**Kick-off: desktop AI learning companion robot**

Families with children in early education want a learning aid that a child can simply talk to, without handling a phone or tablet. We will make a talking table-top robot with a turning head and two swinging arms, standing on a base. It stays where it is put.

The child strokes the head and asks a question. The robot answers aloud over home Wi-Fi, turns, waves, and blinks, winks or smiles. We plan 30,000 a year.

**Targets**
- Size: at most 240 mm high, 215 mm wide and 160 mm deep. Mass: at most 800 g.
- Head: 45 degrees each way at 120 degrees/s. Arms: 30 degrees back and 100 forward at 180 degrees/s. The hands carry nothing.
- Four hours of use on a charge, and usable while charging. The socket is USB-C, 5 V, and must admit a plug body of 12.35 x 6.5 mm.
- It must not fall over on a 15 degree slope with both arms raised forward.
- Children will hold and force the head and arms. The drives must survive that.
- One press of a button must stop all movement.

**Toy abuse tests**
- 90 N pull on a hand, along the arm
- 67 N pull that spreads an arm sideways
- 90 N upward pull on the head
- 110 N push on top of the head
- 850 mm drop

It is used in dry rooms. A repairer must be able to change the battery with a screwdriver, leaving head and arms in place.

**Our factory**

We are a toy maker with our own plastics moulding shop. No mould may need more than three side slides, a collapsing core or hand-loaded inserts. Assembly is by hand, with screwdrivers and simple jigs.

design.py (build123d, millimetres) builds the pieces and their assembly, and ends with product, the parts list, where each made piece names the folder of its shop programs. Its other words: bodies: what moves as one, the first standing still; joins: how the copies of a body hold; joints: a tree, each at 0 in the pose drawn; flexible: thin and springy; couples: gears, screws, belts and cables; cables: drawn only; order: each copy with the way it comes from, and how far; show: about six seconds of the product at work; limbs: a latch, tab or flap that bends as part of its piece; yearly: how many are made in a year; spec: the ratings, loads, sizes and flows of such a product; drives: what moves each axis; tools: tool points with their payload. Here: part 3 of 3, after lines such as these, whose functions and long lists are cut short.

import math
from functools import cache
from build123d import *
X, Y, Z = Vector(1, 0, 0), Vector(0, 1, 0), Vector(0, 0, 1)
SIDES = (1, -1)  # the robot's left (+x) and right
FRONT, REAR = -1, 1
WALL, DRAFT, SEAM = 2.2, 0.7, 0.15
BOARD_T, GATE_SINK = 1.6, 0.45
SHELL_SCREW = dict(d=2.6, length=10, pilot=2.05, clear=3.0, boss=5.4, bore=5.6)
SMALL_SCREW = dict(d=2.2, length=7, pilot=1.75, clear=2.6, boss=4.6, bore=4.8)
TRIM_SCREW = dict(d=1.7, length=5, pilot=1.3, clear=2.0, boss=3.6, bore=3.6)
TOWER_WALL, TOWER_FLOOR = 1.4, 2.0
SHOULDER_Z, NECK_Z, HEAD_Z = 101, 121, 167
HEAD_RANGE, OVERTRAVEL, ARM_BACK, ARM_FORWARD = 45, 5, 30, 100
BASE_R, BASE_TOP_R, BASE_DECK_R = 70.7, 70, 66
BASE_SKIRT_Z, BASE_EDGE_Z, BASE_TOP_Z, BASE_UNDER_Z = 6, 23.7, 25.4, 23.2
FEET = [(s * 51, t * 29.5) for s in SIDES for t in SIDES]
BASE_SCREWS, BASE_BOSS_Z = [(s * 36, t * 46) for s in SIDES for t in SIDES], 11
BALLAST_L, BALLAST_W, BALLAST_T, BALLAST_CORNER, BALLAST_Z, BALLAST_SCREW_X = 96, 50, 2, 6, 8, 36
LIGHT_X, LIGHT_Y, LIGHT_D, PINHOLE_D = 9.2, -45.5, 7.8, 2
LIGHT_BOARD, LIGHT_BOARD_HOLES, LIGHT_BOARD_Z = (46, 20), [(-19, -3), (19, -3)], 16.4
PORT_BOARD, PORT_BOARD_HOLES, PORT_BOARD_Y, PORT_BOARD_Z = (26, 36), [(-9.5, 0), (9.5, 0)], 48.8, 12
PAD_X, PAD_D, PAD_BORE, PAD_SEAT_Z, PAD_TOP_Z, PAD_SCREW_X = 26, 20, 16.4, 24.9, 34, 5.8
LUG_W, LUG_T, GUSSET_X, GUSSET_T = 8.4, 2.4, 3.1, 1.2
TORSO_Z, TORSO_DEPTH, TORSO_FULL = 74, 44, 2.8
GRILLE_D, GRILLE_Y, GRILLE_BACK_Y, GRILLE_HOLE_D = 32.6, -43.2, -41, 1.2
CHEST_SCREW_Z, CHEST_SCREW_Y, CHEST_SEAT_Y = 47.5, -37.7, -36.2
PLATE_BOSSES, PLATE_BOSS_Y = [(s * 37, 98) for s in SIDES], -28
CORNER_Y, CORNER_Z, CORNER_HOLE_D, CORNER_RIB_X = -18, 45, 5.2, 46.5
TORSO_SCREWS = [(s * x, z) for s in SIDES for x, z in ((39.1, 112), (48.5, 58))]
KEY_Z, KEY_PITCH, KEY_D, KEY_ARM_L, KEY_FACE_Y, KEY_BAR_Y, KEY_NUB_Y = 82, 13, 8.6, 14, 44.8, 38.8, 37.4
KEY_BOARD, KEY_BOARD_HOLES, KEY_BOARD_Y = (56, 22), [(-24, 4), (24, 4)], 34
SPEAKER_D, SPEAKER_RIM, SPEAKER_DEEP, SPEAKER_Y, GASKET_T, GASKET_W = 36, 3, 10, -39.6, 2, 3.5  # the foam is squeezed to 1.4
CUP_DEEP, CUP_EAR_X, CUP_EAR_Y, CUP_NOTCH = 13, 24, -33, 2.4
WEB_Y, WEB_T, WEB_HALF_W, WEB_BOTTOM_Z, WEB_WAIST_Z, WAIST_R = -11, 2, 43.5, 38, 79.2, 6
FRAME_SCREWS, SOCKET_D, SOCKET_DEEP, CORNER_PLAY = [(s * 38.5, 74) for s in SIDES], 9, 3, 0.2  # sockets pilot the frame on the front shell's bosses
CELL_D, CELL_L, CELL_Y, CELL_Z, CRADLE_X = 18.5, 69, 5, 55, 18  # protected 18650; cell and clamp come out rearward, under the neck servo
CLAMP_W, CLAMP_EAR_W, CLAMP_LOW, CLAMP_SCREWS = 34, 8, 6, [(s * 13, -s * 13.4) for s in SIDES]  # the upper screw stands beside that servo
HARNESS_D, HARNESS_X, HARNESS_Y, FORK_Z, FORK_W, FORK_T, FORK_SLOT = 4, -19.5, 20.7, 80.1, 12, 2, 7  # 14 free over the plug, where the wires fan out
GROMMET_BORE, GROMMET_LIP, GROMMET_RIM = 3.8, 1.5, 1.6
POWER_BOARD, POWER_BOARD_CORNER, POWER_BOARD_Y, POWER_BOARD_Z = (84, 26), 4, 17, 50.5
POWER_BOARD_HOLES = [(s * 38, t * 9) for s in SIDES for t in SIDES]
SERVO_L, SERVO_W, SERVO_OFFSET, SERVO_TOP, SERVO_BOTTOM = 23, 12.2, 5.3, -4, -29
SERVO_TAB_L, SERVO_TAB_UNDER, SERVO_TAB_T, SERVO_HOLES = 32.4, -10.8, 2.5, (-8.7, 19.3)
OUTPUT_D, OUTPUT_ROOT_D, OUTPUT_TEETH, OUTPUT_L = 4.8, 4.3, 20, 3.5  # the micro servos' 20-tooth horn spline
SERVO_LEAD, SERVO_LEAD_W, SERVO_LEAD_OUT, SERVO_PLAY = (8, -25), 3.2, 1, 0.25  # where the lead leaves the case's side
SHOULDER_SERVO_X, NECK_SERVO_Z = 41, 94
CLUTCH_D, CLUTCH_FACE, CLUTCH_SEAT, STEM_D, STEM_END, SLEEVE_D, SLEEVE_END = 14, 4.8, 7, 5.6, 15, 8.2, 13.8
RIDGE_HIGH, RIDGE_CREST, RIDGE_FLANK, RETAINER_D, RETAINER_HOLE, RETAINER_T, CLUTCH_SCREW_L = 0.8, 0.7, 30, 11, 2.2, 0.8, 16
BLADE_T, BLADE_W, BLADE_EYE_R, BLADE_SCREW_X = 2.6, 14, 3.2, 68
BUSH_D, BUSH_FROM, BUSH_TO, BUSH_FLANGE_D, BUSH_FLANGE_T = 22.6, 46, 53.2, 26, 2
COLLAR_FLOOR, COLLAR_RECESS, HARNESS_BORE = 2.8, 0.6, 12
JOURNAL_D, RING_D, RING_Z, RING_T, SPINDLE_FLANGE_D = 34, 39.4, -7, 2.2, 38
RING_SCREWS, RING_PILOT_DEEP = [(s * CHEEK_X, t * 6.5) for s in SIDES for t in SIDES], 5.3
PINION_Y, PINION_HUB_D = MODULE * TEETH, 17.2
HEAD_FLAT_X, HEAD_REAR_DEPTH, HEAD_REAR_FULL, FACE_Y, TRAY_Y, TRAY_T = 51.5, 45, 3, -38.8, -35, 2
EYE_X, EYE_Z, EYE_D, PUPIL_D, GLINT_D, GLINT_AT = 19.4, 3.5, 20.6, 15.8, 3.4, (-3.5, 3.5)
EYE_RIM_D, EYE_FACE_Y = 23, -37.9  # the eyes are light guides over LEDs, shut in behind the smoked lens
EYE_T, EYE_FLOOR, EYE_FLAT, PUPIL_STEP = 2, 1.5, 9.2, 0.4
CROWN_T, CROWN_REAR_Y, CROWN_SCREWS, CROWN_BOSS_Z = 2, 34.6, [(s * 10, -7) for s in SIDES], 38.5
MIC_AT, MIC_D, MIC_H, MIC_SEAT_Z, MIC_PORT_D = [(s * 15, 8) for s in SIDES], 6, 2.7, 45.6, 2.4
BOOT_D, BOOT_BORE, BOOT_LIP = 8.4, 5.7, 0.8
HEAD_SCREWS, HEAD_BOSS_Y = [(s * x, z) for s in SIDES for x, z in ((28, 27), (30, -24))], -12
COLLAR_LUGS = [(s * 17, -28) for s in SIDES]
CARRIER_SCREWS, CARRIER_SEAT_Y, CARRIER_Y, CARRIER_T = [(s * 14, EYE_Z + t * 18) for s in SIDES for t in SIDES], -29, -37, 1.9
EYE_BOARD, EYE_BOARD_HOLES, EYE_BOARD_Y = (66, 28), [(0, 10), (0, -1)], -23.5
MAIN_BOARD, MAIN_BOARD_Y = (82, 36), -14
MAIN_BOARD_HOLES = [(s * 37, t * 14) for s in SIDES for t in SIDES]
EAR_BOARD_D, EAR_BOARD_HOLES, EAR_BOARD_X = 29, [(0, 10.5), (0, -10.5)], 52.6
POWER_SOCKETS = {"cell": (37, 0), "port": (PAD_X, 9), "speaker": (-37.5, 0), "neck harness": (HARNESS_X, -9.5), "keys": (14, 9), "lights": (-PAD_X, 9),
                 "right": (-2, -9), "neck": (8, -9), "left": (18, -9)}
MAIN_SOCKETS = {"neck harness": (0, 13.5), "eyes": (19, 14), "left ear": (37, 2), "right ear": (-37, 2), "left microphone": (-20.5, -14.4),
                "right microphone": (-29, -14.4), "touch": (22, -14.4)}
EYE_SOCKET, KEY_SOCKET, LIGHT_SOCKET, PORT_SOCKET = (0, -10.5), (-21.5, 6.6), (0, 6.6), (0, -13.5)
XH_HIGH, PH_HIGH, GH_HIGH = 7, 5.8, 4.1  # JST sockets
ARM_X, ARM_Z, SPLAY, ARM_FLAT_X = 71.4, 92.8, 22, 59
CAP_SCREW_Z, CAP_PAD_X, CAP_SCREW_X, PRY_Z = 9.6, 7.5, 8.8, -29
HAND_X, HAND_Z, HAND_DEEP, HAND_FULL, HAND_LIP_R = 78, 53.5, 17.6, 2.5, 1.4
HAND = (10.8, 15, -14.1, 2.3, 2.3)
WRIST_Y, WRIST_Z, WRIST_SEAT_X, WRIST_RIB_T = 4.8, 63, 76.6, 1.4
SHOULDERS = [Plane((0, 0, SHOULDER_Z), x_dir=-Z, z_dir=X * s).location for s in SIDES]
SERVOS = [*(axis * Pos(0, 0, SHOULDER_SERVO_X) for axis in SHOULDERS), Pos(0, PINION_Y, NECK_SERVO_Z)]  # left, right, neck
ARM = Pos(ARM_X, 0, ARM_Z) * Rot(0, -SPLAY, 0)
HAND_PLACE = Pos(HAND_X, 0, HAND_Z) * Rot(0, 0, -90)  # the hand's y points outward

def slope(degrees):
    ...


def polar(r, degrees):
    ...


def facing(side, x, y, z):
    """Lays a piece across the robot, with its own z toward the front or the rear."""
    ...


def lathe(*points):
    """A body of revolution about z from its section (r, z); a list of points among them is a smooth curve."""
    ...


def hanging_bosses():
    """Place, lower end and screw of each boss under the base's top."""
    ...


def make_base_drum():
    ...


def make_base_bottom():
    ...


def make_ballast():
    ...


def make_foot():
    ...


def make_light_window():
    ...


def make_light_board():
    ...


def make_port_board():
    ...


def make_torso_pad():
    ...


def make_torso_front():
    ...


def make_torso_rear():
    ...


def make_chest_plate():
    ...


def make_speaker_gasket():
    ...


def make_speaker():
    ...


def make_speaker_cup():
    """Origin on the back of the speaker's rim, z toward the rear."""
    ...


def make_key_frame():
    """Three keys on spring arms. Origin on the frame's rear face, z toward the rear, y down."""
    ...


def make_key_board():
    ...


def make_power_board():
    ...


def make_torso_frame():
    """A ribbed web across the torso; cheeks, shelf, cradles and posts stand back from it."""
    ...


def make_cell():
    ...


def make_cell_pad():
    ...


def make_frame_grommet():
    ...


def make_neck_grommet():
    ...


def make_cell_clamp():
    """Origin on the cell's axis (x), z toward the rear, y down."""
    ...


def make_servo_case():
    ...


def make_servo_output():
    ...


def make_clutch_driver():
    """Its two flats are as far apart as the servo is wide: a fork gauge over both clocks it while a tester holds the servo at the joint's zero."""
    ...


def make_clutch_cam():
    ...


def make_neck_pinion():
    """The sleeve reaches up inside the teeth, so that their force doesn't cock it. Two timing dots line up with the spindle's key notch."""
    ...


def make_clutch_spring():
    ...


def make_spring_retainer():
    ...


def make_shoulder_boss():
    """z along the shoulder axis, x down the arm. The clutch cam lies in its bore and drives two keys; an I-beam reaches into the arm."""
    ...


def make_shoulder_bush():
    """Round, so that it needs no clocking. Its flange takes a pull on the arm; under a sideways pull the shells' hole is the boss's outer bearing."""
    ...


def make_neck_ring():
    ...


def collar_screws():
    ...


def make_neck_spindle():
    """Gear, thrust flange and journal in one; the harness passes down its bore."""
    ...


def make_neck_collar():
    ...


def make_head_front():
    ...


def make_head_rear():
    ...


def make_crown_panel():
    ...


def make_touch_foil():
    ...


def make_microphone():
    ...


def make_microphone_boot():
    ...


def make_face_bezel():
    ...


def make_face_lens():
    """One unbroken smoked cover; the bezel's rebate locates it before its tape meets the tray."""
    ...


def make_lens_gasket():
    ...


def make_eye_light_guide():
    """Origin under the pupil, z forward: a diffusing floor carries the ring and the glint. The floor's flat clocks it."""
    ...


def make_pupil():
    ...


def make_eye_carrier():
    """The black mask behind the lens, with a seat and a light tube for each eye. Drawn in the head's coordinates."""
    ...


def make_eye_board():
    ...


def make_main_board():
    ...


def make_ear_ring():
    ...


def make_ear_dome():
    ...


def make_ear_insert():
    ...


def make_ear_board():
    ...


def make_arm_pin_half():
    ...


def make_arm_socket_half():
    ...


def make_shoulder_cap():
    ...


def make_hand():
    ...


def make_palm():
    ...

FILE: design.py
# ======== Screws ========

def pan_screw(d, length, head_d, head_h, point):
    """Pan head with a cross recess; the shank points to -z."""
    with BuildPart() as screw:
        add(lathe((0, -length), (d / 2 - point * 0.5, -length), (d / 2, point - length), (d / 2, 0), (head_d / 2, 0),
                  [(head_d / 2, 0.5 * head_h), (0.45 * head_d, 0.8 * head_h), (0.33 * head_d, head_h)], (0, head_h)))
        with BuildSketch(Plane.XY.offset(head_h)):
            Rectangle(0.55 * head_d, 0.13 * head_d)
            Rectangle(0.13 * head_d, 0.55 * head_d)
        extrude(amount=-0.55 * head_h, mode=Mode.SUBTRACT)
    return screw.part


def tapping_screw(screw):
    return pan_screw(screw["d"], screw["length"], 1.9 * screw["d"], 0.83 * screw["d"], 0.8 * screw["d"])


def make_shell_screw():
    return tapping_screw(SHELL_SCREW)


def make_small_screw():
    return tapping_screw(SMALL_SCREW)


def make_trim_screw():
    return tapping_screw(TRIM_SCREW)


def make_clutch_screw():
    return pan_screw(2, CLUTCH_SCREW_L, 4, 1.6, 0.24)


# ======== Places ========

NECK, HEAD_PLACE = Pos(0, 0, NECK_Z), Pos(0, 0, HEAD_Z)
EARS = [Plane((0, 0, HEAD_Z), x_dir=-Z, z_dir=X * s).location for s in SIDES]
TURNS = [Rot(0, 0, 0), Rot(0, 0, 180)]  # left arm, right arm


def head_toward(way, *at):
    """Places a screw."""
    return Plane(Vector(*at), z_dir=way).location


POWER_BOARD_PLACE = facing(REAR, 0, POWER_BOARD_Y, POWER_BOARD_Z)
KEY_BOARD_PLACE = facing(REAR, 0, KEY_BOARD_Y, KEY_Z)
MAIN_BOARD_PLACE = facing(REAR, 0, MAIN_BOARD_Y, HEAD_Z + EYE_Z)
EYE_BOARD_PLACE = facing(FRONT, 0, EYE_BOARD_Y + BOARD_T, HEAD_Z + EYE_Z)
EAR_BOARD_PLACES = [ear * Pos(0, 0, EAR_BOARD_X - BOARD_T) for ear in EARS]
EYE_PLACES = [facing(FRONT, s * EYE_X, EYE_FACE_Y + EYE_T, HEAD_Z + EYE_Z) for s in SIDES]

if __name__ == "__main__":
    shell_screw, small_screw, trim_screw, clutch_screw = make_shell_screw(), make_small_screw(), make_trim_screw(), make_clutch_screw()
    foot, light_window, torso_pad, shoulder_boss = make_foot(), make_light_window(), make_torso_pad(), make_shoulder_boss()
    servo_case, servo_output, clutch_driver, clutch_cam = make_servo_case(), make_servo_output(), make_clutch_driver(), make_clutch_cam()
    clutch_spring, spring_retainer, microphone, microphone_boot = make_clutch_spring(), make_spring_retainer(), make_microphone(), make_microphone_boot()
    eye_light_guide, pupil, shoulder_bush = make_eye_light_guide(), make_pupil(), make_shoulder_bush()
    ear_ring, ear_dome, ear_insert, ear_board = make_ear_ring(), make_ear_dome(), make_ear_insert(), make_ear_board()
    arm_pin_half, arm_socket_half, shoulder_cap, hand, palm = make_arm_pin_half(), make_arm_socket_half(), make_shoulder_cap(), make_hand(), make_palm()
    assembly = Compound(children=[
        Location() * make_base_drum(),  # Base drum-1
        Location() * make_base_bottom(),  # Base bottom-1
        Pos(0, 0, BALLAST_Z) * make_ballast(),  # Ballast-1
        *[Pos(x, y, 0) * foot for x, y in FEET],  # Foot
        *[Pos(s * LIGHT_X, LIGHT_Y, BASE_UNDER_Z) * light_window for s in SIDES],  # Light window
        Pos(0, LIGHT_Y, LIGHT_BOARD_Z) * make_light_board(),  # Light board-1
        Pos(0, PORT_BOARD_Y, PORT_BOARD_Z) * make_port_board(),  # Port board-1
        *[Pos(s * PAD_X, 0, PAD_SEAT_Z) * torso_pad for s in SIDES],  # Torso pad
        *[head_toward(-Z, x, y, BASE_BOSS_Z - TOWER_FLOOR) * shell_screw for x, y in BASE_SCREWS],  # Base screw
        *[head_toward(-Z, s * PAD_X + t * PAD_SCREW_X, 0, BASE_UNDER_Z) * shell_screw for s in SIDES for t in SIDES],  # Pad screw
        *[Pos(s * BALLAST_SCREW_X, 0, BALLAST_Z + BALLAST_T) * small_screw for s in SIDES],  # Ballast screw
        *[head_toward(-Z, x, y, z - BOARD_T) * small_screw for (x, y, z), screw in hanging_bosses() if screw is SMALL_SCREW],  # Base board screw

        Location() * make_torso_front(),  # Torso front shell-1
        Location() * make_torso_rear(),  # Torso rear shell-1
        Location() * make_chest_plate(),  # Chest plate-1
        facing(REAR, 0, GRILLE_BACK_Y, TORSO_Z) * make_speaker_gasket(),  # Speaker gasket-1
        facing(REAR, 0, SPEAKER_Y, TORSO_Z) * make_speaker(),  # Speaker-1
        facing(REAR, 0, SPEAKER_Y + SPEAKER_RIM, TORSO_Z) * make_speaker_cup(),  # Speaker cup-1
        Location() * make_torso_frame(),  # Torso frame-1
        facing(REAR, 0, WEB_Y + WEB_T, CELL_Z) * make_cell_pad(),  # Battery pad-1
        Pos(HARNESS_X, HARNESS_Y, FORK_Z) * make_frame_grommet(),  # Frame grommet-1
        Pos(0, CELL_Y, CELL_Z) * Rot(0, 90, 0) * make_cell(),  # Battery pack-1
        facing(REAR, 0, CELL_Y, CELL_Z) * make_cell_clamp(),  # Battery clamp-1
        POWER_BOARD_PLACE * make_power_board(),  # Power board-1
        facing(REAR, 0, KEY_BAR_Y, KEY_Z) * make_key_frame(),  # Key frame-1
        KEY_BOARD_PLACE * make_key_board(),  # Key board-1
        *[head_toward(-Y, s * PAD_X, CHEST_SCREW_Y, CHEST_SCREW_Z) * Rot(0, 0, 20) * small_screw for s in SIDES],  # Chest screw
        *[head_toward(Y, x, PLATE_BOSS_Y + TOWER_FLOOR, z) * small_screw for x, z in PLATE_BOSSES],  # Plate screw
        *[head_toward(Y, s * CUP_EAR_X, CUP_EAR_Y + 2, TORSO_Z) * small_screw for s in SIDES],  # Cup screw
        *[head_toward(Y, x, WEB_Y + WEB_T, z) * shell_screw for x, z in FRAME_SCREWS],  # Frame screw
        *[head_toward(X * s, s * (CORNER_RIB_X + 1.8), CORNER_Y, CORNER_Z) * small_screw for s in SIDES],  # Corner screw
        *[head_toward(Y, s * PAD_X, WEB_Y + WEB_T + LUG_T, CHEST_SCREW_Z) * shell_screw for s in SIDES],  # Lug screw
        *[head_toward(Y, x, CELL_Y + 2, CELL_Z + z) * shell_screw for x, z in CLAMP_SCREWS],  # Clamp screw
        *[POWER_BOARD_PLACE * Pos(x, y, BOARD_T) * small_screw for x, y in POWER_BOARD_HOLES],  # Power board screw
        *[head_toward(-Y, x, KEY_BOARD_Y, KEY_Z + z) * small_screw for x, z in KEY_BOARD_HOLES],  # Key board screw
        *[head_toward(Y, x, WEB_Y + TOWER_FLOOR, z) * shell_screw for x, z in TORSO_SCREWS],  # Torso screw

        *[place * servo_case for place in SERVOS],  # Servo case
        *[place * servo_output for place in SERVOS],  # Servo output
        *[place * Pos(x, 0, SERVO_TAB_UNDER + SERVO_TAB_T) * small_screw for place in SERVOS for x in SERVO_HOLES],  # Servo screw
        *[place * clutch_driver for place in SERVOS],  # Clutch driver
        *[place * clutch_cam for place in SERVOS[:2]],  # Clutch cam
        SERVOS[2] * make_neck_pinion(),  # Neck pinion-1
        *[place * Pos(0, 0, CLUTCH_SEAT) * clutch_spring for place in SERVOS],  # Clutch spring

        *[place * Pos(0, 0, STEM_END) * spring_retainer for place in SERVOS],  # Spring retainer
        *[place * Pos(0, 0, STEM_END + RETAINER_T) * clutch_screw for place in SERVOS],  # Clutch screw, thread lock
        *[axis * shoulder_boss for axis in SHOULDERS],  # Shoulder boss
        *[axis * shoulder_bush for axis in SHOULDERS],  # Shoulder bush
        NECK * make_neck_spindle(),  # Neck spindle-1
        NECK * make_neck_ring(),  # Neck ring-1
        NECK * make_neck_collar(),  # Neck collar-1
        NECK * Pos(0, 0, COLLAR_RECESS) * make_neck_grommet(),  # Neck grommet-1
        *[NECK * Pos(x, y, RING_Z + RING_T) * small_screw for x, y in RING_SCREWS],  # Ring screw
        *[NECK * Pos(x, y, COLLAR_FLOOR) * small_screw for x, y in collar_screws()],  # Collar screw

        HEAD_PLACE * make_head_front(),  # Head front shell-1
        HEAD_PLACE * make_head_rear(),  # Head rear shell-1
        HEAD_PLACE * make_crown_panel(),  # Crown panel-1
        HEAD_PLACE * make_touch_foil(),  # Touch foil-1
        *[HEAD_PLACE * Pos(x, y, MIC_SEAT_Z) * microphone_boot for x, y in MIC_AT],  # Microphone boot
        *[HEAD_PLACE * Pos(x, y, MIC_SEAT_Z - BOOT_LIP) * microphone for x, y in MIC_AT],  # Microphone
        HEAD_PLACE * make_face_bezel(),  # Face bezel-1
        HEAD_PLACE * make_face_lens(),  # Face lens-1
        facing(FRONT, 0, TRAY_Y, HEAD_Z) * make_lens_gasket(),  # Lens gasket-1
        *[place * eye_light_guide for place in EYE_PLACES],  # Eye light guide
        *[place * pupil for place in EYE_PLACES],  # Pupil
        HEAD_PLACE * make_eye_carrier(),  # Eye carrier-1
        EYE_BOARD_PLACE * make_eye_board(),  # Eye board-1
        MAIN_BOARD_PLACE * make_main_board(),  # Main board-1
        *[ear * ear_ring for ear in EARS],  # Ear ring
        *[ear * ear_dome for ear in EARS],  # Ear dome
        EARS[0] * ear_insert,  # Blue ear insert-1
        EARS[1] * ear_insert,  # Purple ear insert-1
        *[place * ear_board for place in EAR_BOARD_PLACES],  # Ear board
        *[place * head_toward(-Z, x, y, 0) * small_screw for place in EAR_BOARD_PLACES for x, y in EAR_BOARD_HOLES],  # Ear screw
        *[HEAD_PLACE * head_toward(-Z, x, y, CROWN_BOSS_Z - WALL) * small_screw for x, y in CROWN_SCREWS],  # Crown screw
        *[HEAD_PLACE * head_toward(Y, x, CARRIER_SEAT_Y + TOWER_FLOOR, z) * small_screw for x, z in CARRIER_SCREWS],  # Carrier screw
        *[EYE_BOARD_PLACE * head_toward(-Z, x, y, 0) * small_screw for x, y in EYE_BOARD_HOLES],  # Eye board screw
        *[MAIN_BOARD_PLACE * Pos(x, y, BOARD_T) * small_screw for x, y in MAIN_BOARD_HOLES],  # Main board screw
        *[HEAD_PLACE * head_toward(Y, x, HEAD_BOSS_Y + LUG_T, z) * shell_screw for x, z in COLLAR_LUGS],  # Neck screw
        *[HEAD_PLACE * head_toward(Y, x, HEAD_BOSS_Y + TOWER_FLOOR, z) * shell_screw for x, z in HEAD_SCREWS],  # Head screw

        *[turn * arm_pin_half for turn in TURNS],  # Arm pin half
        *[turn * arm_socket_half for turn in TURNS],  # Arm socket half
        *[turn * ARM * shoulder_cap for turn in TURNS],  # Shoulder cap
        *[turn * HAND_PLACE * hand for turn in TURNS],  # Hand
        *[turn * HAND_PLACE * palm for turn in TURNS],  # Palm
        *[turn * head_toward(Y, BLADE_SCREW_X, BLADE_T / 2 + TOWER_FLOOR, SHOULDER_Z) * shell_screw for turn in TURNS],  # Arm screw
        *[turn * head_toward(-X, WRIST_SEAT_X - WRIST_RIB_T, s * WRIST_Y, WRIST_Z) * trim_screw for turn in TURNS for s in SIDES],  # Wrist screw
        *[turn * ARM * head_toward(X, CAP_SCREW_X, 0, CAP_SCREW_Z) * trim_screw for turn in TURNS],  # Shoulder cap screw
    ])


# ======== The product ========

MINT, PALE_MINT, GREY = "#8fb9a3 plastic", "#aec9b9 plastic", "#bebcb7 plastic"
POM, NYLON = "acetal (POM)", "PA6"
SERVO = "micro servo 3.7 V, 23 x 12 x 29, 180 degrees, 250:1 gears, 0.15 N m stall, 0.55 A, with potentiometer and suppression capacitors"


def made(name, material, finish, folder=None, **words):
    return {name: {"folder": folder or name.lower().replace(" ", "_"), "material": material, "finish": finish, **words}}


def screws(screw, *uses):
    return {f"{use} screw": {"bought": f"TAPPING {screw['d']}x{screw['length']}"} for use in uses}


def copies(name, *numbers):
    """copies("Foot", 4) names all four; copies("Foot", 2, 3) the second to the third."""
    first, last = numbers if len(numbers) == 2 else (1, numbers[0])
    return [f"{name}-{k}" for k in range(first, last + 1)]


def put(what, way=None, travel=30):
    step = {"put": what if isinstance(what, list) else [what]}
    return {**step, "from": list(way), "travel": travel} if way else step


def group(name, *steps):
    return {"group": name, "steps": list(steps)}


def clutch(k):
    return [f"{name}-{k}" for name in ("Servo output", "Clutch driver", "Clutch spring", "Spring retainer", "Clutch screw, thread lock")]


def arm(k):
    names = ("Clutch cam", "Shoulder boss", "Arm pin half", "Arm socket half", "Shoulder cap", "Hand", "Palm", "Arm screw", "Shoulder cap screw")
    return [*clutch(k), *(f"{name}-{k}" for name in names), *copies("Wrist screw", 2 * k - 1, 2 * k)]


def drive_steps(k, way, cam):
    return [put([f"Servo case-{k}", f"Servo output-{k}"], way, 45), put(copies("Servo screw", 2 * k - 1, 2 * k), way), put(f"Clutch driver-{k}", way), put(cam, way),
            put(f"Clutch spring-{k}", way), put(f"Spring retainer-{k}", way), put(f"Clutch screw, thread lock-{k}", way)]


def shoulder_steps(k, out):
    return [*drive_steps(k, out, f"Clutch cam-{k}"), group(f"shoulder {k}", put(f"Shoulder boss-{k}"), put(f"Shoulder bush-{k}", out)), put(f"@shoulder {k}", out)]


def ear_steps(k, out, insert):
    return [group(f"ear {k}", put(insert), put(f"Ear board-{k}", -out, 15), put(copies("Ear screw", 2 * k - 1, 2 * k), -out), put(f"Ear dome-{k}", out, 20),
                  put(f"Ear ring-{k}", out, 20)), put(f"@ear {k}", Y, 60)]


def arm_steps(k, s):
    out, back, cap_way = X * s, Y * s, Vector(s * polar(1, SPLAY)[0], 0, polar(1, SPLAY)[1])
    return [group(f"arm {k}", put(f"Arm pin half-{k}"), group(f"hand {k}", put(f"Hand-{k}"), put(f"Palm-{k}", -out, 15)), put(f"@hand {k}", back),
                  put(f"Arm socket half-{k}", back), put(copies("Wrist screw", 2 * k - 1, 2 * k), -out, 15)),
            put(f"@arm {k}", out), put(f"Arm screw-{k}", back), put(f"Shoulder cap-{k}", cap_way, 25), put(f"Shoulder cap screw-{k}", cap_way, 15)]


def lead(d, colours, *corners):
    """A bundle of wires of diameter d, one of each colour, bent at its corners. Above the neck it turns with the head."""
    colours, corners = colours.split(), [Vector(corner) for corner in corners]
    ring = d / 2 / math.sin(math.pi / len(colours)) if len(colours) > 1 else 0
    ways = [(b - a).normalized() for a, b in zip(corners, corners[1:])]
    across = ways[0].cross(Z if abs(ways[0].Z) < 0.9 else Y).normalized()
    stations = [(corners[0], ways[0], across)]
    for corner, before, after in zip(corners[1:], ways, ways[1:]):
        bend = before.get_angle(after)
        reach, turned = (3.15 * d + ring) * slope(bend / 2), across.rotate(Axis((0, 0, 0), before.cross(after)), bend)
        stations += [(corner - before * reach, before, across), (corner + after * reach, after, turned)]
        across = turned
    stations.append((corners[-1], ways[-1], across))
    return [{"d": d, "finish": f"{colour} plastic",
             "through": [["head" if at.Z > NECK_Z else "torso", [round(v, 2) for v in at + out.rotate(Axis((0, 0, 0), way), 360 * k / len(colours)) * ring], [round(v, 3) for v in way]]
                         for at, way, out in stations]} for k, colour in enumerate(colours)]


def plug(board, socket, high, run):
    """The last two corners of a lead: a straight run, and the mouth of an upright socket on that board."""
    return [(board * Pos(*socket, z)).position for z in (high + math.copysign(run, high), high)]


def to_power(name, high, run):
    return plug(POWER_BOARD_PLACE, POWER_SOCKETS[name], high, run)


def to_main(name, high, run):
    return plug(MAIN_BOARD_PLACE, MAIN_SOCKETS[name], high, run)


def from_servo(k, run):
    """The first two corners of a servo's lead: its sleeve, and a straight run."""
    return [(SERVOS[k] * Pos(SERVO_LEAD[0], SERVO_W / 2 + SERVO_LEAD_OUT + out, SERVO_LEAD[1])).position for out in (0, run)]


# Rails. VBUS: USB-C port, 5 V, fused on the port board, by the port lead to the power-path charger on the power board, which draws 1.1 A at most.
#   VCELL: the cell, 3.7 V 2.8 A peak, by the cell lead and a fuse; charged with 0.6 A, under a timer and its thermistor.
#   VPATH: the charger's 4.5 V from VBUS, or else the cell through a MOSFET. The robot runs from the cable while the cell charges, and starts with a flat one.
#   VSYS: VPATH behind the main switch, for servo switch and amplifier. VSERVO: VSYS behind the servo switch, 1.7 A; it rises by 1 V a millisecond, so its capacitors draw 0.7 A.
#   VHEAD: VSYS behind a 1 A fuse and a boost stage, 3.96 V from 2.7 V up, by the neck harness. +3V3: regulator on the main board, 0.7 A, for controller, microphones and lamps.
# Servos: each has its bridge and potentiometer inside, takes 0.55 A stalled, and gets VSERVO and its pulse from J4 to J6 of the power board by its own lead;
#   the pulses come from the controller down the neck harness. They have no brakes.
# Power key, by the key lead: it closes the main switch, which the controller then holds, and lets go after a long press or when idle.
#   It is also the stop button: any press clears a latch that opens the servo switch, until the controller lowers RUN and raises it again.
#   The controller reads it and the volume keys on one analogue line. The reset switch stops a hung controller, and with it the servos.
# Speaker: the amplifier on the power board, speaker lead. Microphones: digital, to the controller's PDM input. Touch foil: the controller's touch input.
# Lamps of the four eye halves and the ears: five MOSFETs on the main board. Base lights, fed through resistors on the power board, and reset switch: the light lead.
CABLES = [wire for bundle in (
    lead(1, "red red black black", (0, 31.4, 16), (0, 22, 16), (PAD_X, 14, 13), (PAD_X, 1, 13), (PAD_X, 1, 35.8), (PAD_X - 3, 21.5, 35.8), (PAD_X - 12, 27, 36),
         (PAD_X - 8, 30, 42), *to_power("port", BOARD_T + PH_HIGH, 4.4)),
    lead(0.8, "orange red white blue black", (0, -36.2, 20), (0, -27, 20), (-9, -23, 13.5), (-PAD_X, -12, 13.5), (-PAD_X, 1, 13.5), (-PAD_X, 1, 35.8), (3 - PAD_X, 21.5, 35.8),
         (12 - PAD_X, 27, 36), (8 - PAD_X, 29, 42), *to_power("lights", BOARD_T + GH_HIGH, 5)),
    lead(1.3, "red yellow black", (31, CELL_Y + 4.6, 63.1), (31, 13.5, 69.5), (33, 32, 68), *to_power("cell", BOARD_T + XH_HIGH, 6)),
    lead(0.9, "red black", (0, -35.3, 60.2), (0, -35.3, 51), (-12, -25, 51), (-30, -24, 58), (-32, -22, 82), (-37.5, -8, 82), (-37.5, 30.8, 82),
         *to_power("speaker", BOARD_T + PH_HIGH, 6.4)),
    lead(0.9, "orange red brown", *from_servo(0, 23.5), (19, 30.6, 72), *to_power("left", BOARD_T + PH_HIGH, 6)),
    lead(0.9, "orange red brown", *from_servo(1, 7), (-8, -14, 93), (-8, 9, 88.5), (-13.3, 13, 88.5), (-13.3, 30, 88.5), (-12, 30, 70), *to_power("right", BOARD_T + PH_HIGH, 5.6)),
    lead(0.9, "orange red brown", *from_servo(2, 3.9), *to_power("neck", BOARD_T + PH_HIGH, 6.4)),
    lead(0.8, "white blue black", (KEY_SOCKET[0], 31.6, 71.4), (KEY_SOCKET[0], 32, 54), (26, 32, 54), (26, 32, 47.5), (-10, 32, 47.5), (-10, 29, 41.5),
         *to_power("keys", BOARD_T + GH_HIGH, 3.8)),  # long enough to lay the rear shell aside
    lead(HARNESS_D, "black", (HARNESS_X, HARNESS_Y, 62.7), (HARNESS_X, HARNESS_Y, 96.5), (0, 0, 96.5), (0, 0, 128), (0, 4.5, 141),
         *to_main("neck harness", BOARD_T + GH_HIGH, 12.8)),  # 15 wires in a sleeve; it twists between its two grommets
    lead(0.7, "red white yellow blue green", (0, -25, 157.2), (0, -25, 149), (6, -9, 149), (19, -2, 149), *to_main("eyes", BOARD_T + GH_HIGH, 6.3)),
    *(lead(0.8, "red black", (s * (EAR_BOARD_X - BOARD_T - PH_HIGH), 0, HEAD_Z), (s * 24, 0, HEAD_Z), (s * 24, 16, 174), (s * 37, 16, 174), *to_main(f"{side} ear", BOARD_T + PH_HIGH, 5))
      for s, side in zip(SIDES, ("left", "right"))),
    *(lead(0.6, "red white yellow black", (x, y, 208.3), (x / 10, 1, 208.1), (x / 10, 1, z), *to_main(f"{side} microphone", BOARD_T + GH_HIGH, 6.3))
      for (x, y), z, side in zip(MIC_AT, (189, 196), ("left", "right"))),
    lead(1.2, "grey", (0, -12, 213.3), (0, -1.5, 211), (0, -1.5, 194), *to_main("touch", BOARD_T + GH_HIGH, 6.3)),  # shielded
) for wire in bundle]

product = {
    "name": "Desktop AI learning companion robot (toy)",
    "yearly": 30000,
    "pieces": {
        **made("Base drum", "ABS", GREY), **made("Base bottom", "ABS", GREY), **made("Ballast", "steel DC01", "zinc steel"),
        **made("Foot", "silicone", "light grey rubber"), **made("Light window", "PC", "#e9ffe6 plastic"), **made("Torso pad", "ABS", MINT),
        **made("Torso front shell", "ABS", MINT), **made("Torso rear shell", "ABS", MINT), **made("Chest plate", "ABS", GREY),
        **made("Speaker gasket", "foam", "black foam"), **made("Speaker cup", "ABS", "black plastic"), **made("Torso frame", "ABS", "#55585c plastic"),
        **made("Battery clamp", "ABS", "#55585c plastic"), **made("Battery pad", "foam", "black foam"), **made("Key frame", "ABS", GREY),
        **made("Clutch driver", POM, "white plastic"), **made("Clutch cam", NYLON, "#d9d2b8 plastic"), **made("Neck pinion", NYLON, "#d9d2b8 plastic"),
        **made("Clutch spring", "spring steel", "steel"), **made("Spring retainer", "steel DC01", "zinc steel"),
        **made("Shoulder boss", POM, "#a3a29e plastic"), **made("Shoulder bush", NYLON, "#d9d2b8 plastic"),
        **made("Neck spindle", POM, "white plastic"), **made("Neck ring", "ABS", "#55585c plastic"), **made("Neck collar", "ABS", MINT),
        **made("Head front shell", "ABS", MINT), **made("Head rear shell", "ABS", MINT), **made("Crown panel", "ABS", PALE_MINT),
        **made("Microphone boot", "silicone", "black rubber"), **made("Face bezel", "ABS", GREY, set=True), **made("Face lens", "PC", "#0c0d0e clear"),
        **made("Lens gasket", "foam", "black foam"), **made("Eye light guide", "PC", "white plastic"), **made("Pupil", "PC", "#0c0d0e plastic"),
        **made("Eye carrier", "ABS", "#0c0d0e plastic"), **made("Ear ring", "ABS", GREY), **made("Ear dome", "PC", "clear"),
        **made("Blue ear insert", "PC", "#1b7f9e plastic", "ear_insert"), **made("Purple ear insert", "PC", "#9a5fa6 plastic", "ear_insert"),
        **made("Arm pin half", "ABS", MINT), **made("Arm socket half", "ABS", MINT), **made("Shoulder cap", "ABS", MINT),
        **made("Hand", "ABS", MINT), **made("Palm", "ABS", GREY),
        **{name: piece for board in ("Power", "Main", "Eye", "Ear", "Key", "Light", "Port") for name, piece in made(f"{board} board", "FR4", "green").items()},
        "Servo case": {"bought": SERVO, "finish": "#22324f plastic", "grams": 12.4},
        "Servo output": {"bought": SERVO, "finish": "brass", "material": "brass", "grams": 1,
                         "threads": [{"male": False, "d": 2, "pitch": 0.4, "from": [0, 0, OUTPUT_L], "to": [0, 0, OUTPUT_L - 6.5]}]},
        "Battery pack": {"bought": "built-in lithium-ion pack 18650, 3.7 V 2.6 Ah, with protection circuit, 10k NTC thermistor and plug", "finish": "#2f63b8 plastic", "grams": 49},
        "Speaker": {"bought": "speaker 36 mm, 4 ohm 3 W, with lead and plug", "finish": "black steel", "grams": 16},
        "Microphone": {"bought": "digital MEMS microphone capsule 6 x 2.7, PDM, -26 dBFS, 64 dB SNR, 3.3 V 0.7 mA, with lead and plug", "finish": "aluminium", "grams": 0.3},
        "Touch foil": {"bought": "self-adhesive copper foil touch electrode 30 x 15, with shielded lead", "finish": "copper", "material": "copper", "grams": 0.3, "flexible": True},
        "Frame grommet": {"bought": f"slit rubber grommet, {FORK_SLOT} mm hole, {GROMMET_BORE} mm bore", "finish": "black rubber", "material": "rubber", "grams": 0.3},
        "Neck grommet": {"bought": f"slit rubber grommet, {HARNESS_BORE} mm hole, {GROMMET_BORE} mm bore", "finish": "black rubber", "material": "rubber", "grams": 0.8},
        "Clutch screw, thread lock": {"bought": f"ISO7045 M2x{CLUTCH_SCREW_L}"},  # with a pre-applied locking patch
        **screws(SHELL_SCREW, "Base", "Pad", "Frame", "Lug", "Clamp", "Torso", "Neck", "Head", "Arm"),
        **screws(SMALL_SCREW, "Ballast", "Base board", "Chest", "Plate", "Cup", "Corner", "Power board", "Key board", "Servo", "Ring", "Collar", "Ear", "Crown",
                 "Carrier", "Eye board", "Main board"),
        **screws(TRIM_SCREW, "Wrist", "Shoulder cap"),
    },
    # Each clutch counts as shut, so that its driving half is listed with the link that it turns
    "bodies": {
        "torso": ["Base drum-1"],
        "head": [*(f"{name}-1" for name in ("Neck spindle", "Neck collar", "Neck grommet", "Head front shell", "Head rear shell", "Crown panel", "Touch foil", "Face bezel", "Face lens",
                                            "Lens gasket", "Eye carrier", "Eye board", "Main board", "Blue ear insert", "Purple ear insert")),
                 *(copy for name in ("Microphone boot", "Microphone", "Eye light guide", "Pupil", "Ear ring", "Ear dome", "Ear board", "Crown screw", "Eye board screw", "Neck screw")
                   for copy in copies(name, 2)),
                 *copies("Collar screw", 3), *(copy for name in ("Ear screw", "Carrier screw", "Main board screw", "Head screw") for copy in copies(name, 4))],
        "neck drive": [*clutch(3), "Neck pinion-1"],
        "left arm": arm(1),
        "right arm": arm(2),
    },
    # The palms are welded ultrasonically. The glue is the foams' and the foil's own adhesive; the snaps are rubber lips
    "joins": [
        *([foot, "Base bottom-1", "snap"] for foot in copies("Foot", 4)),
        ["Speaker gasket-1", "Chest plate-1", "glue"], ["Face bezel-1", "Head front shell-1", "stake"], ["Lens gasket-1", "Head front shell-1", "glue"],
        ["Lens gasket-1", "Face lens-1", "glue"], ["Touch foil-1", "Crown panel-1", "glue"], ["Battery pad-1", "Torso frame-1", "glue"],
        ["Frame grommet-1", "Torso frame-1", "snap"], ["Neck grommet-1", "Neck collar-1", "snap"],
        *(join for k in (1, 2) for join in ([f"Palm-{k}", f"Hand-{k}", "weld"], [f"Microphone boot-{k}", "Crown panel-1", "press"],
                                            [f"Microphone-{k}", f"Microphone boot-{k}", "press"])),
    ],
    "joints": [
        {"name": "head turn", "type": "hinge", "on": "torso", "moves": "head", "at": [0, 0, NECK_Z], "axis": [0, 0, 1], "range": [-HEAD_RANGE, HEAD_RANGE]},
        {"name": "neck pinion", "type": "hinge", "on": "torso", "moves": "neck drive", "at": [0, PINION_Y, NECK_SERVO_Z], "axis": [0, 0, 1]},
        *({"name": f"{side} shoulder", "type": "hinge", "on": "torso", "moves": f"{side} arm", "at": [s * (BUSH_FROM + BUSH_TO) / 2, 0, SHOULDER_Z], "axis": [-1, 0, 0],
           "range": [-ARM_BACK, ARM_FORWARD]} for side, s in zip(("left", "right"), SIDES)),
    ],
    # A key's range is its free travel of 0.2 and its switch's stroke of 0.25; the switch and its board then take the finger's force
    "limbs": [{"name": f"{name} key", "of": "Key frame-1", "box": [[k * KEY_PITCH - 5, 2 - KEY_ARM_L, -2], [k * KEY_PITCH + 5, 5, 7]],
               "at": [k * KEY_PITCH, KEY_BAR_Y - 0.6, KEY_Z + KEY_ARM_L - 2], "axis": [-1, 0, 0], "range": [0, 2.1]} for k, name in enumerate(("quieter", "power", "louder"), -1)],
    "couples": [{"follows": "neck pinion", "drive": "head turn", "ratio": -1, "between": ["Neck pinion-1", "Neck spindle-1"]}],
    "drives": [{"joint": joint, "by": [f"Servo case-{k}", f"Servo output-{k}"], "rated": 0.03, "peak": 0.08, "speed": speed, "brake": False}  # peak: the clutch slips, below the servo's stall
               for k, joint, speed in ((1, "left shoulder", 180), (2, "right shoulder", 180), (3, "head turn", 120))],
    "tools": [{"on": f"Hand-{k}", "at": [s * (HAND_X + 6), 0, HAND_Z + HAND[2] + 1], "payload_kg": 0} for k, s in zip((1, 2), SIDES)],
    "cables": CABLES,
    # The leads are threaded and plugged as their boards go in, and the grommets go round the neck harness. Ridges, keys, sleeves, gears and journals are greased.
    # What the spline's pitch leaves of a joint's zero, 9 degrees at most, is stored as its trim; each servo has 25 to spare. The steps name only pieces
    "order": [
        put("Base drum-1"), put(copies("Light window", 2), -Z), put(copies("Torso pad", 2), Z), put(copies("Pad screw", 4), -Z),
        put(["Light board-1", "Port board-1"], -Z), put(copies("Base board screw", 4), -Z),
        group("bottom", put("Base bottom-1"), put("Ballast-1", Z), put(copies("Ballast screw", 2), Z), put(copies("Foot", 4), -Z, 10)),
        put("@bottom", -Z), put(copies("Base screw", 4), -Z),
        group("torso",
              put("Torso front shell-1"), put("Chest plate-1", -Y, 50), put(copies("Chest screw", 2), -Y), put(copies("Plate screw", 2), Y),
              put("Speaker gasket-1", Y, 50), put("Speaker-1", Y, 50), put("Speaker cup-1", Y, 50), put(copies("Cup screw", 2), Y),
              group("frame", put("Torso frame-1"), put("Battery pad-1", Y, 40), *shoulder_steps(1, X), *shoulder_steps(2, -X), *drive_steps(3, Z, "Neck pinion-1"),
                    put("Neck spindle-1", Z), put("Neck ring-1", Z), put(copies("Ring screw", 4), Z), put("Neck collar-1", Z), put(copies("Collar screw", 3), Z),
                    put("Neck grommet-1", Z), put("Frame grommet-1", Y)),
              put("@frame", Y, 60), put(copies("Frame screw", 2), Y), put("Corner screw-1", X), put("Corner screw-2", -X)),
        put("@torso", -Y, 110), put(copies("Lug screw", 2), Y), put("Battery pack-1", Y, 40), put("Battery clamp-1", Y, 40), put(copies("Clamp screw", 2), Y),
        put("Power board-1", Y, 40), put(copies("Power board screw", 4), Y),
        group("back", put("Torso rear shell-1"), put("Key frame-1", -Y, 60), put("Key board-1", -Y, 60), put(copies("Key board screw", 2), -Y)),
        put("@back", Y, 90), put(copies("Torso screw", 4), Y, 60),
        group("face",
              put("Head front shell-1"), put("Eye carrier-1", -Y, 25), put(copies("Carrier screw", 4), Y), put(copies("Eye light guide", 2), -Y, 15), put(copies("Pupil", 2), -Y, 15),
              group("lens", put("Face bezel-1"), put("Face lens-1", Y, 15), put("Lens gasket-1", Y, 15)), put("@lens", -Y, 15),
              group("crown", put("Crown panel-1"), put("Touch foil-1", -Z, 15), put(copies("Microphone boot", 2), -Z, 15), put(copies("Microphone", 2), -Z, 15)),
              put("@crown", Z, 20), put(copies("Crown screw", 2), -Z, 15),
              put("Eye board-1", Y, 45), put(copies("Eye board screw", 2), Y), put("Main board-1", Y, 45), put(copies("Main board screw", 4), Y)),
        put("@face", -Y, 80), put(copies("Neck screw", 2), Y), *ear_steps(1, X, "Blue ear insert-1"), *ear_steps(2, -X, "Purple ear insert-1"),
        put("Head rear shell-1", Y, 70), put(copies("Head screw", 4), Y, 60), *arm_steps(1, 1), *arm_steps(2, -1),
    ],
    "show": [{"light": True, "seconds": 0.4},
             {"move": {"head turn": 40, "left shoulder": 95, "right shoulder": -20}, "seconds": 1}, {"move": {"left shoulder": 60}, "seconds": 0.35},
             {"move": {"left shoulder": 95}, "seconds": 0.35}, {"move": {"head turn": -40, "left shoulder": -20, "right shoulder": 95}, "seconds": 1.2},
             {"move": {"right shoulder": 60}, "seconds": 0.35}, {"move": {"right shoulder": 95}, "seconds": 0.35},
             {"move": {"head turn": 0, "left shoulder": 100, "right shoulder": 100}, "seconds": 1}, {"move": {"left shoulder": 0, "right shoulder": 0}, "seconds": 1}],
    "spec": {"size": [191, BASE_R * 2, 217], "grams": 650,
             "volts": 3.7, "watts": 2.2, "run_hours": 4, "use": "toy", "drop_mm": 850,
             # The abuse tests for toys: a pull of 90 N on a hand and on the head, of 67 N that spreads an arm, and a push of 110 N on the crown
             "loads": [{"on": "Hand-1", "newtons": 90, "way": [0.37, 0, -0.93]}, {"on": "Hand-2", "newtons": 67, "way": [-1, 0, 0]},
                       {"on": "Head front shell-1", "newtons": 90, "way": [0, 0, 1], "at": [0, 0, HEAD_Z]},
                       {"on": "Crown panel-1", "newtons": 110, "way": [0, 0, -1]}]},
}
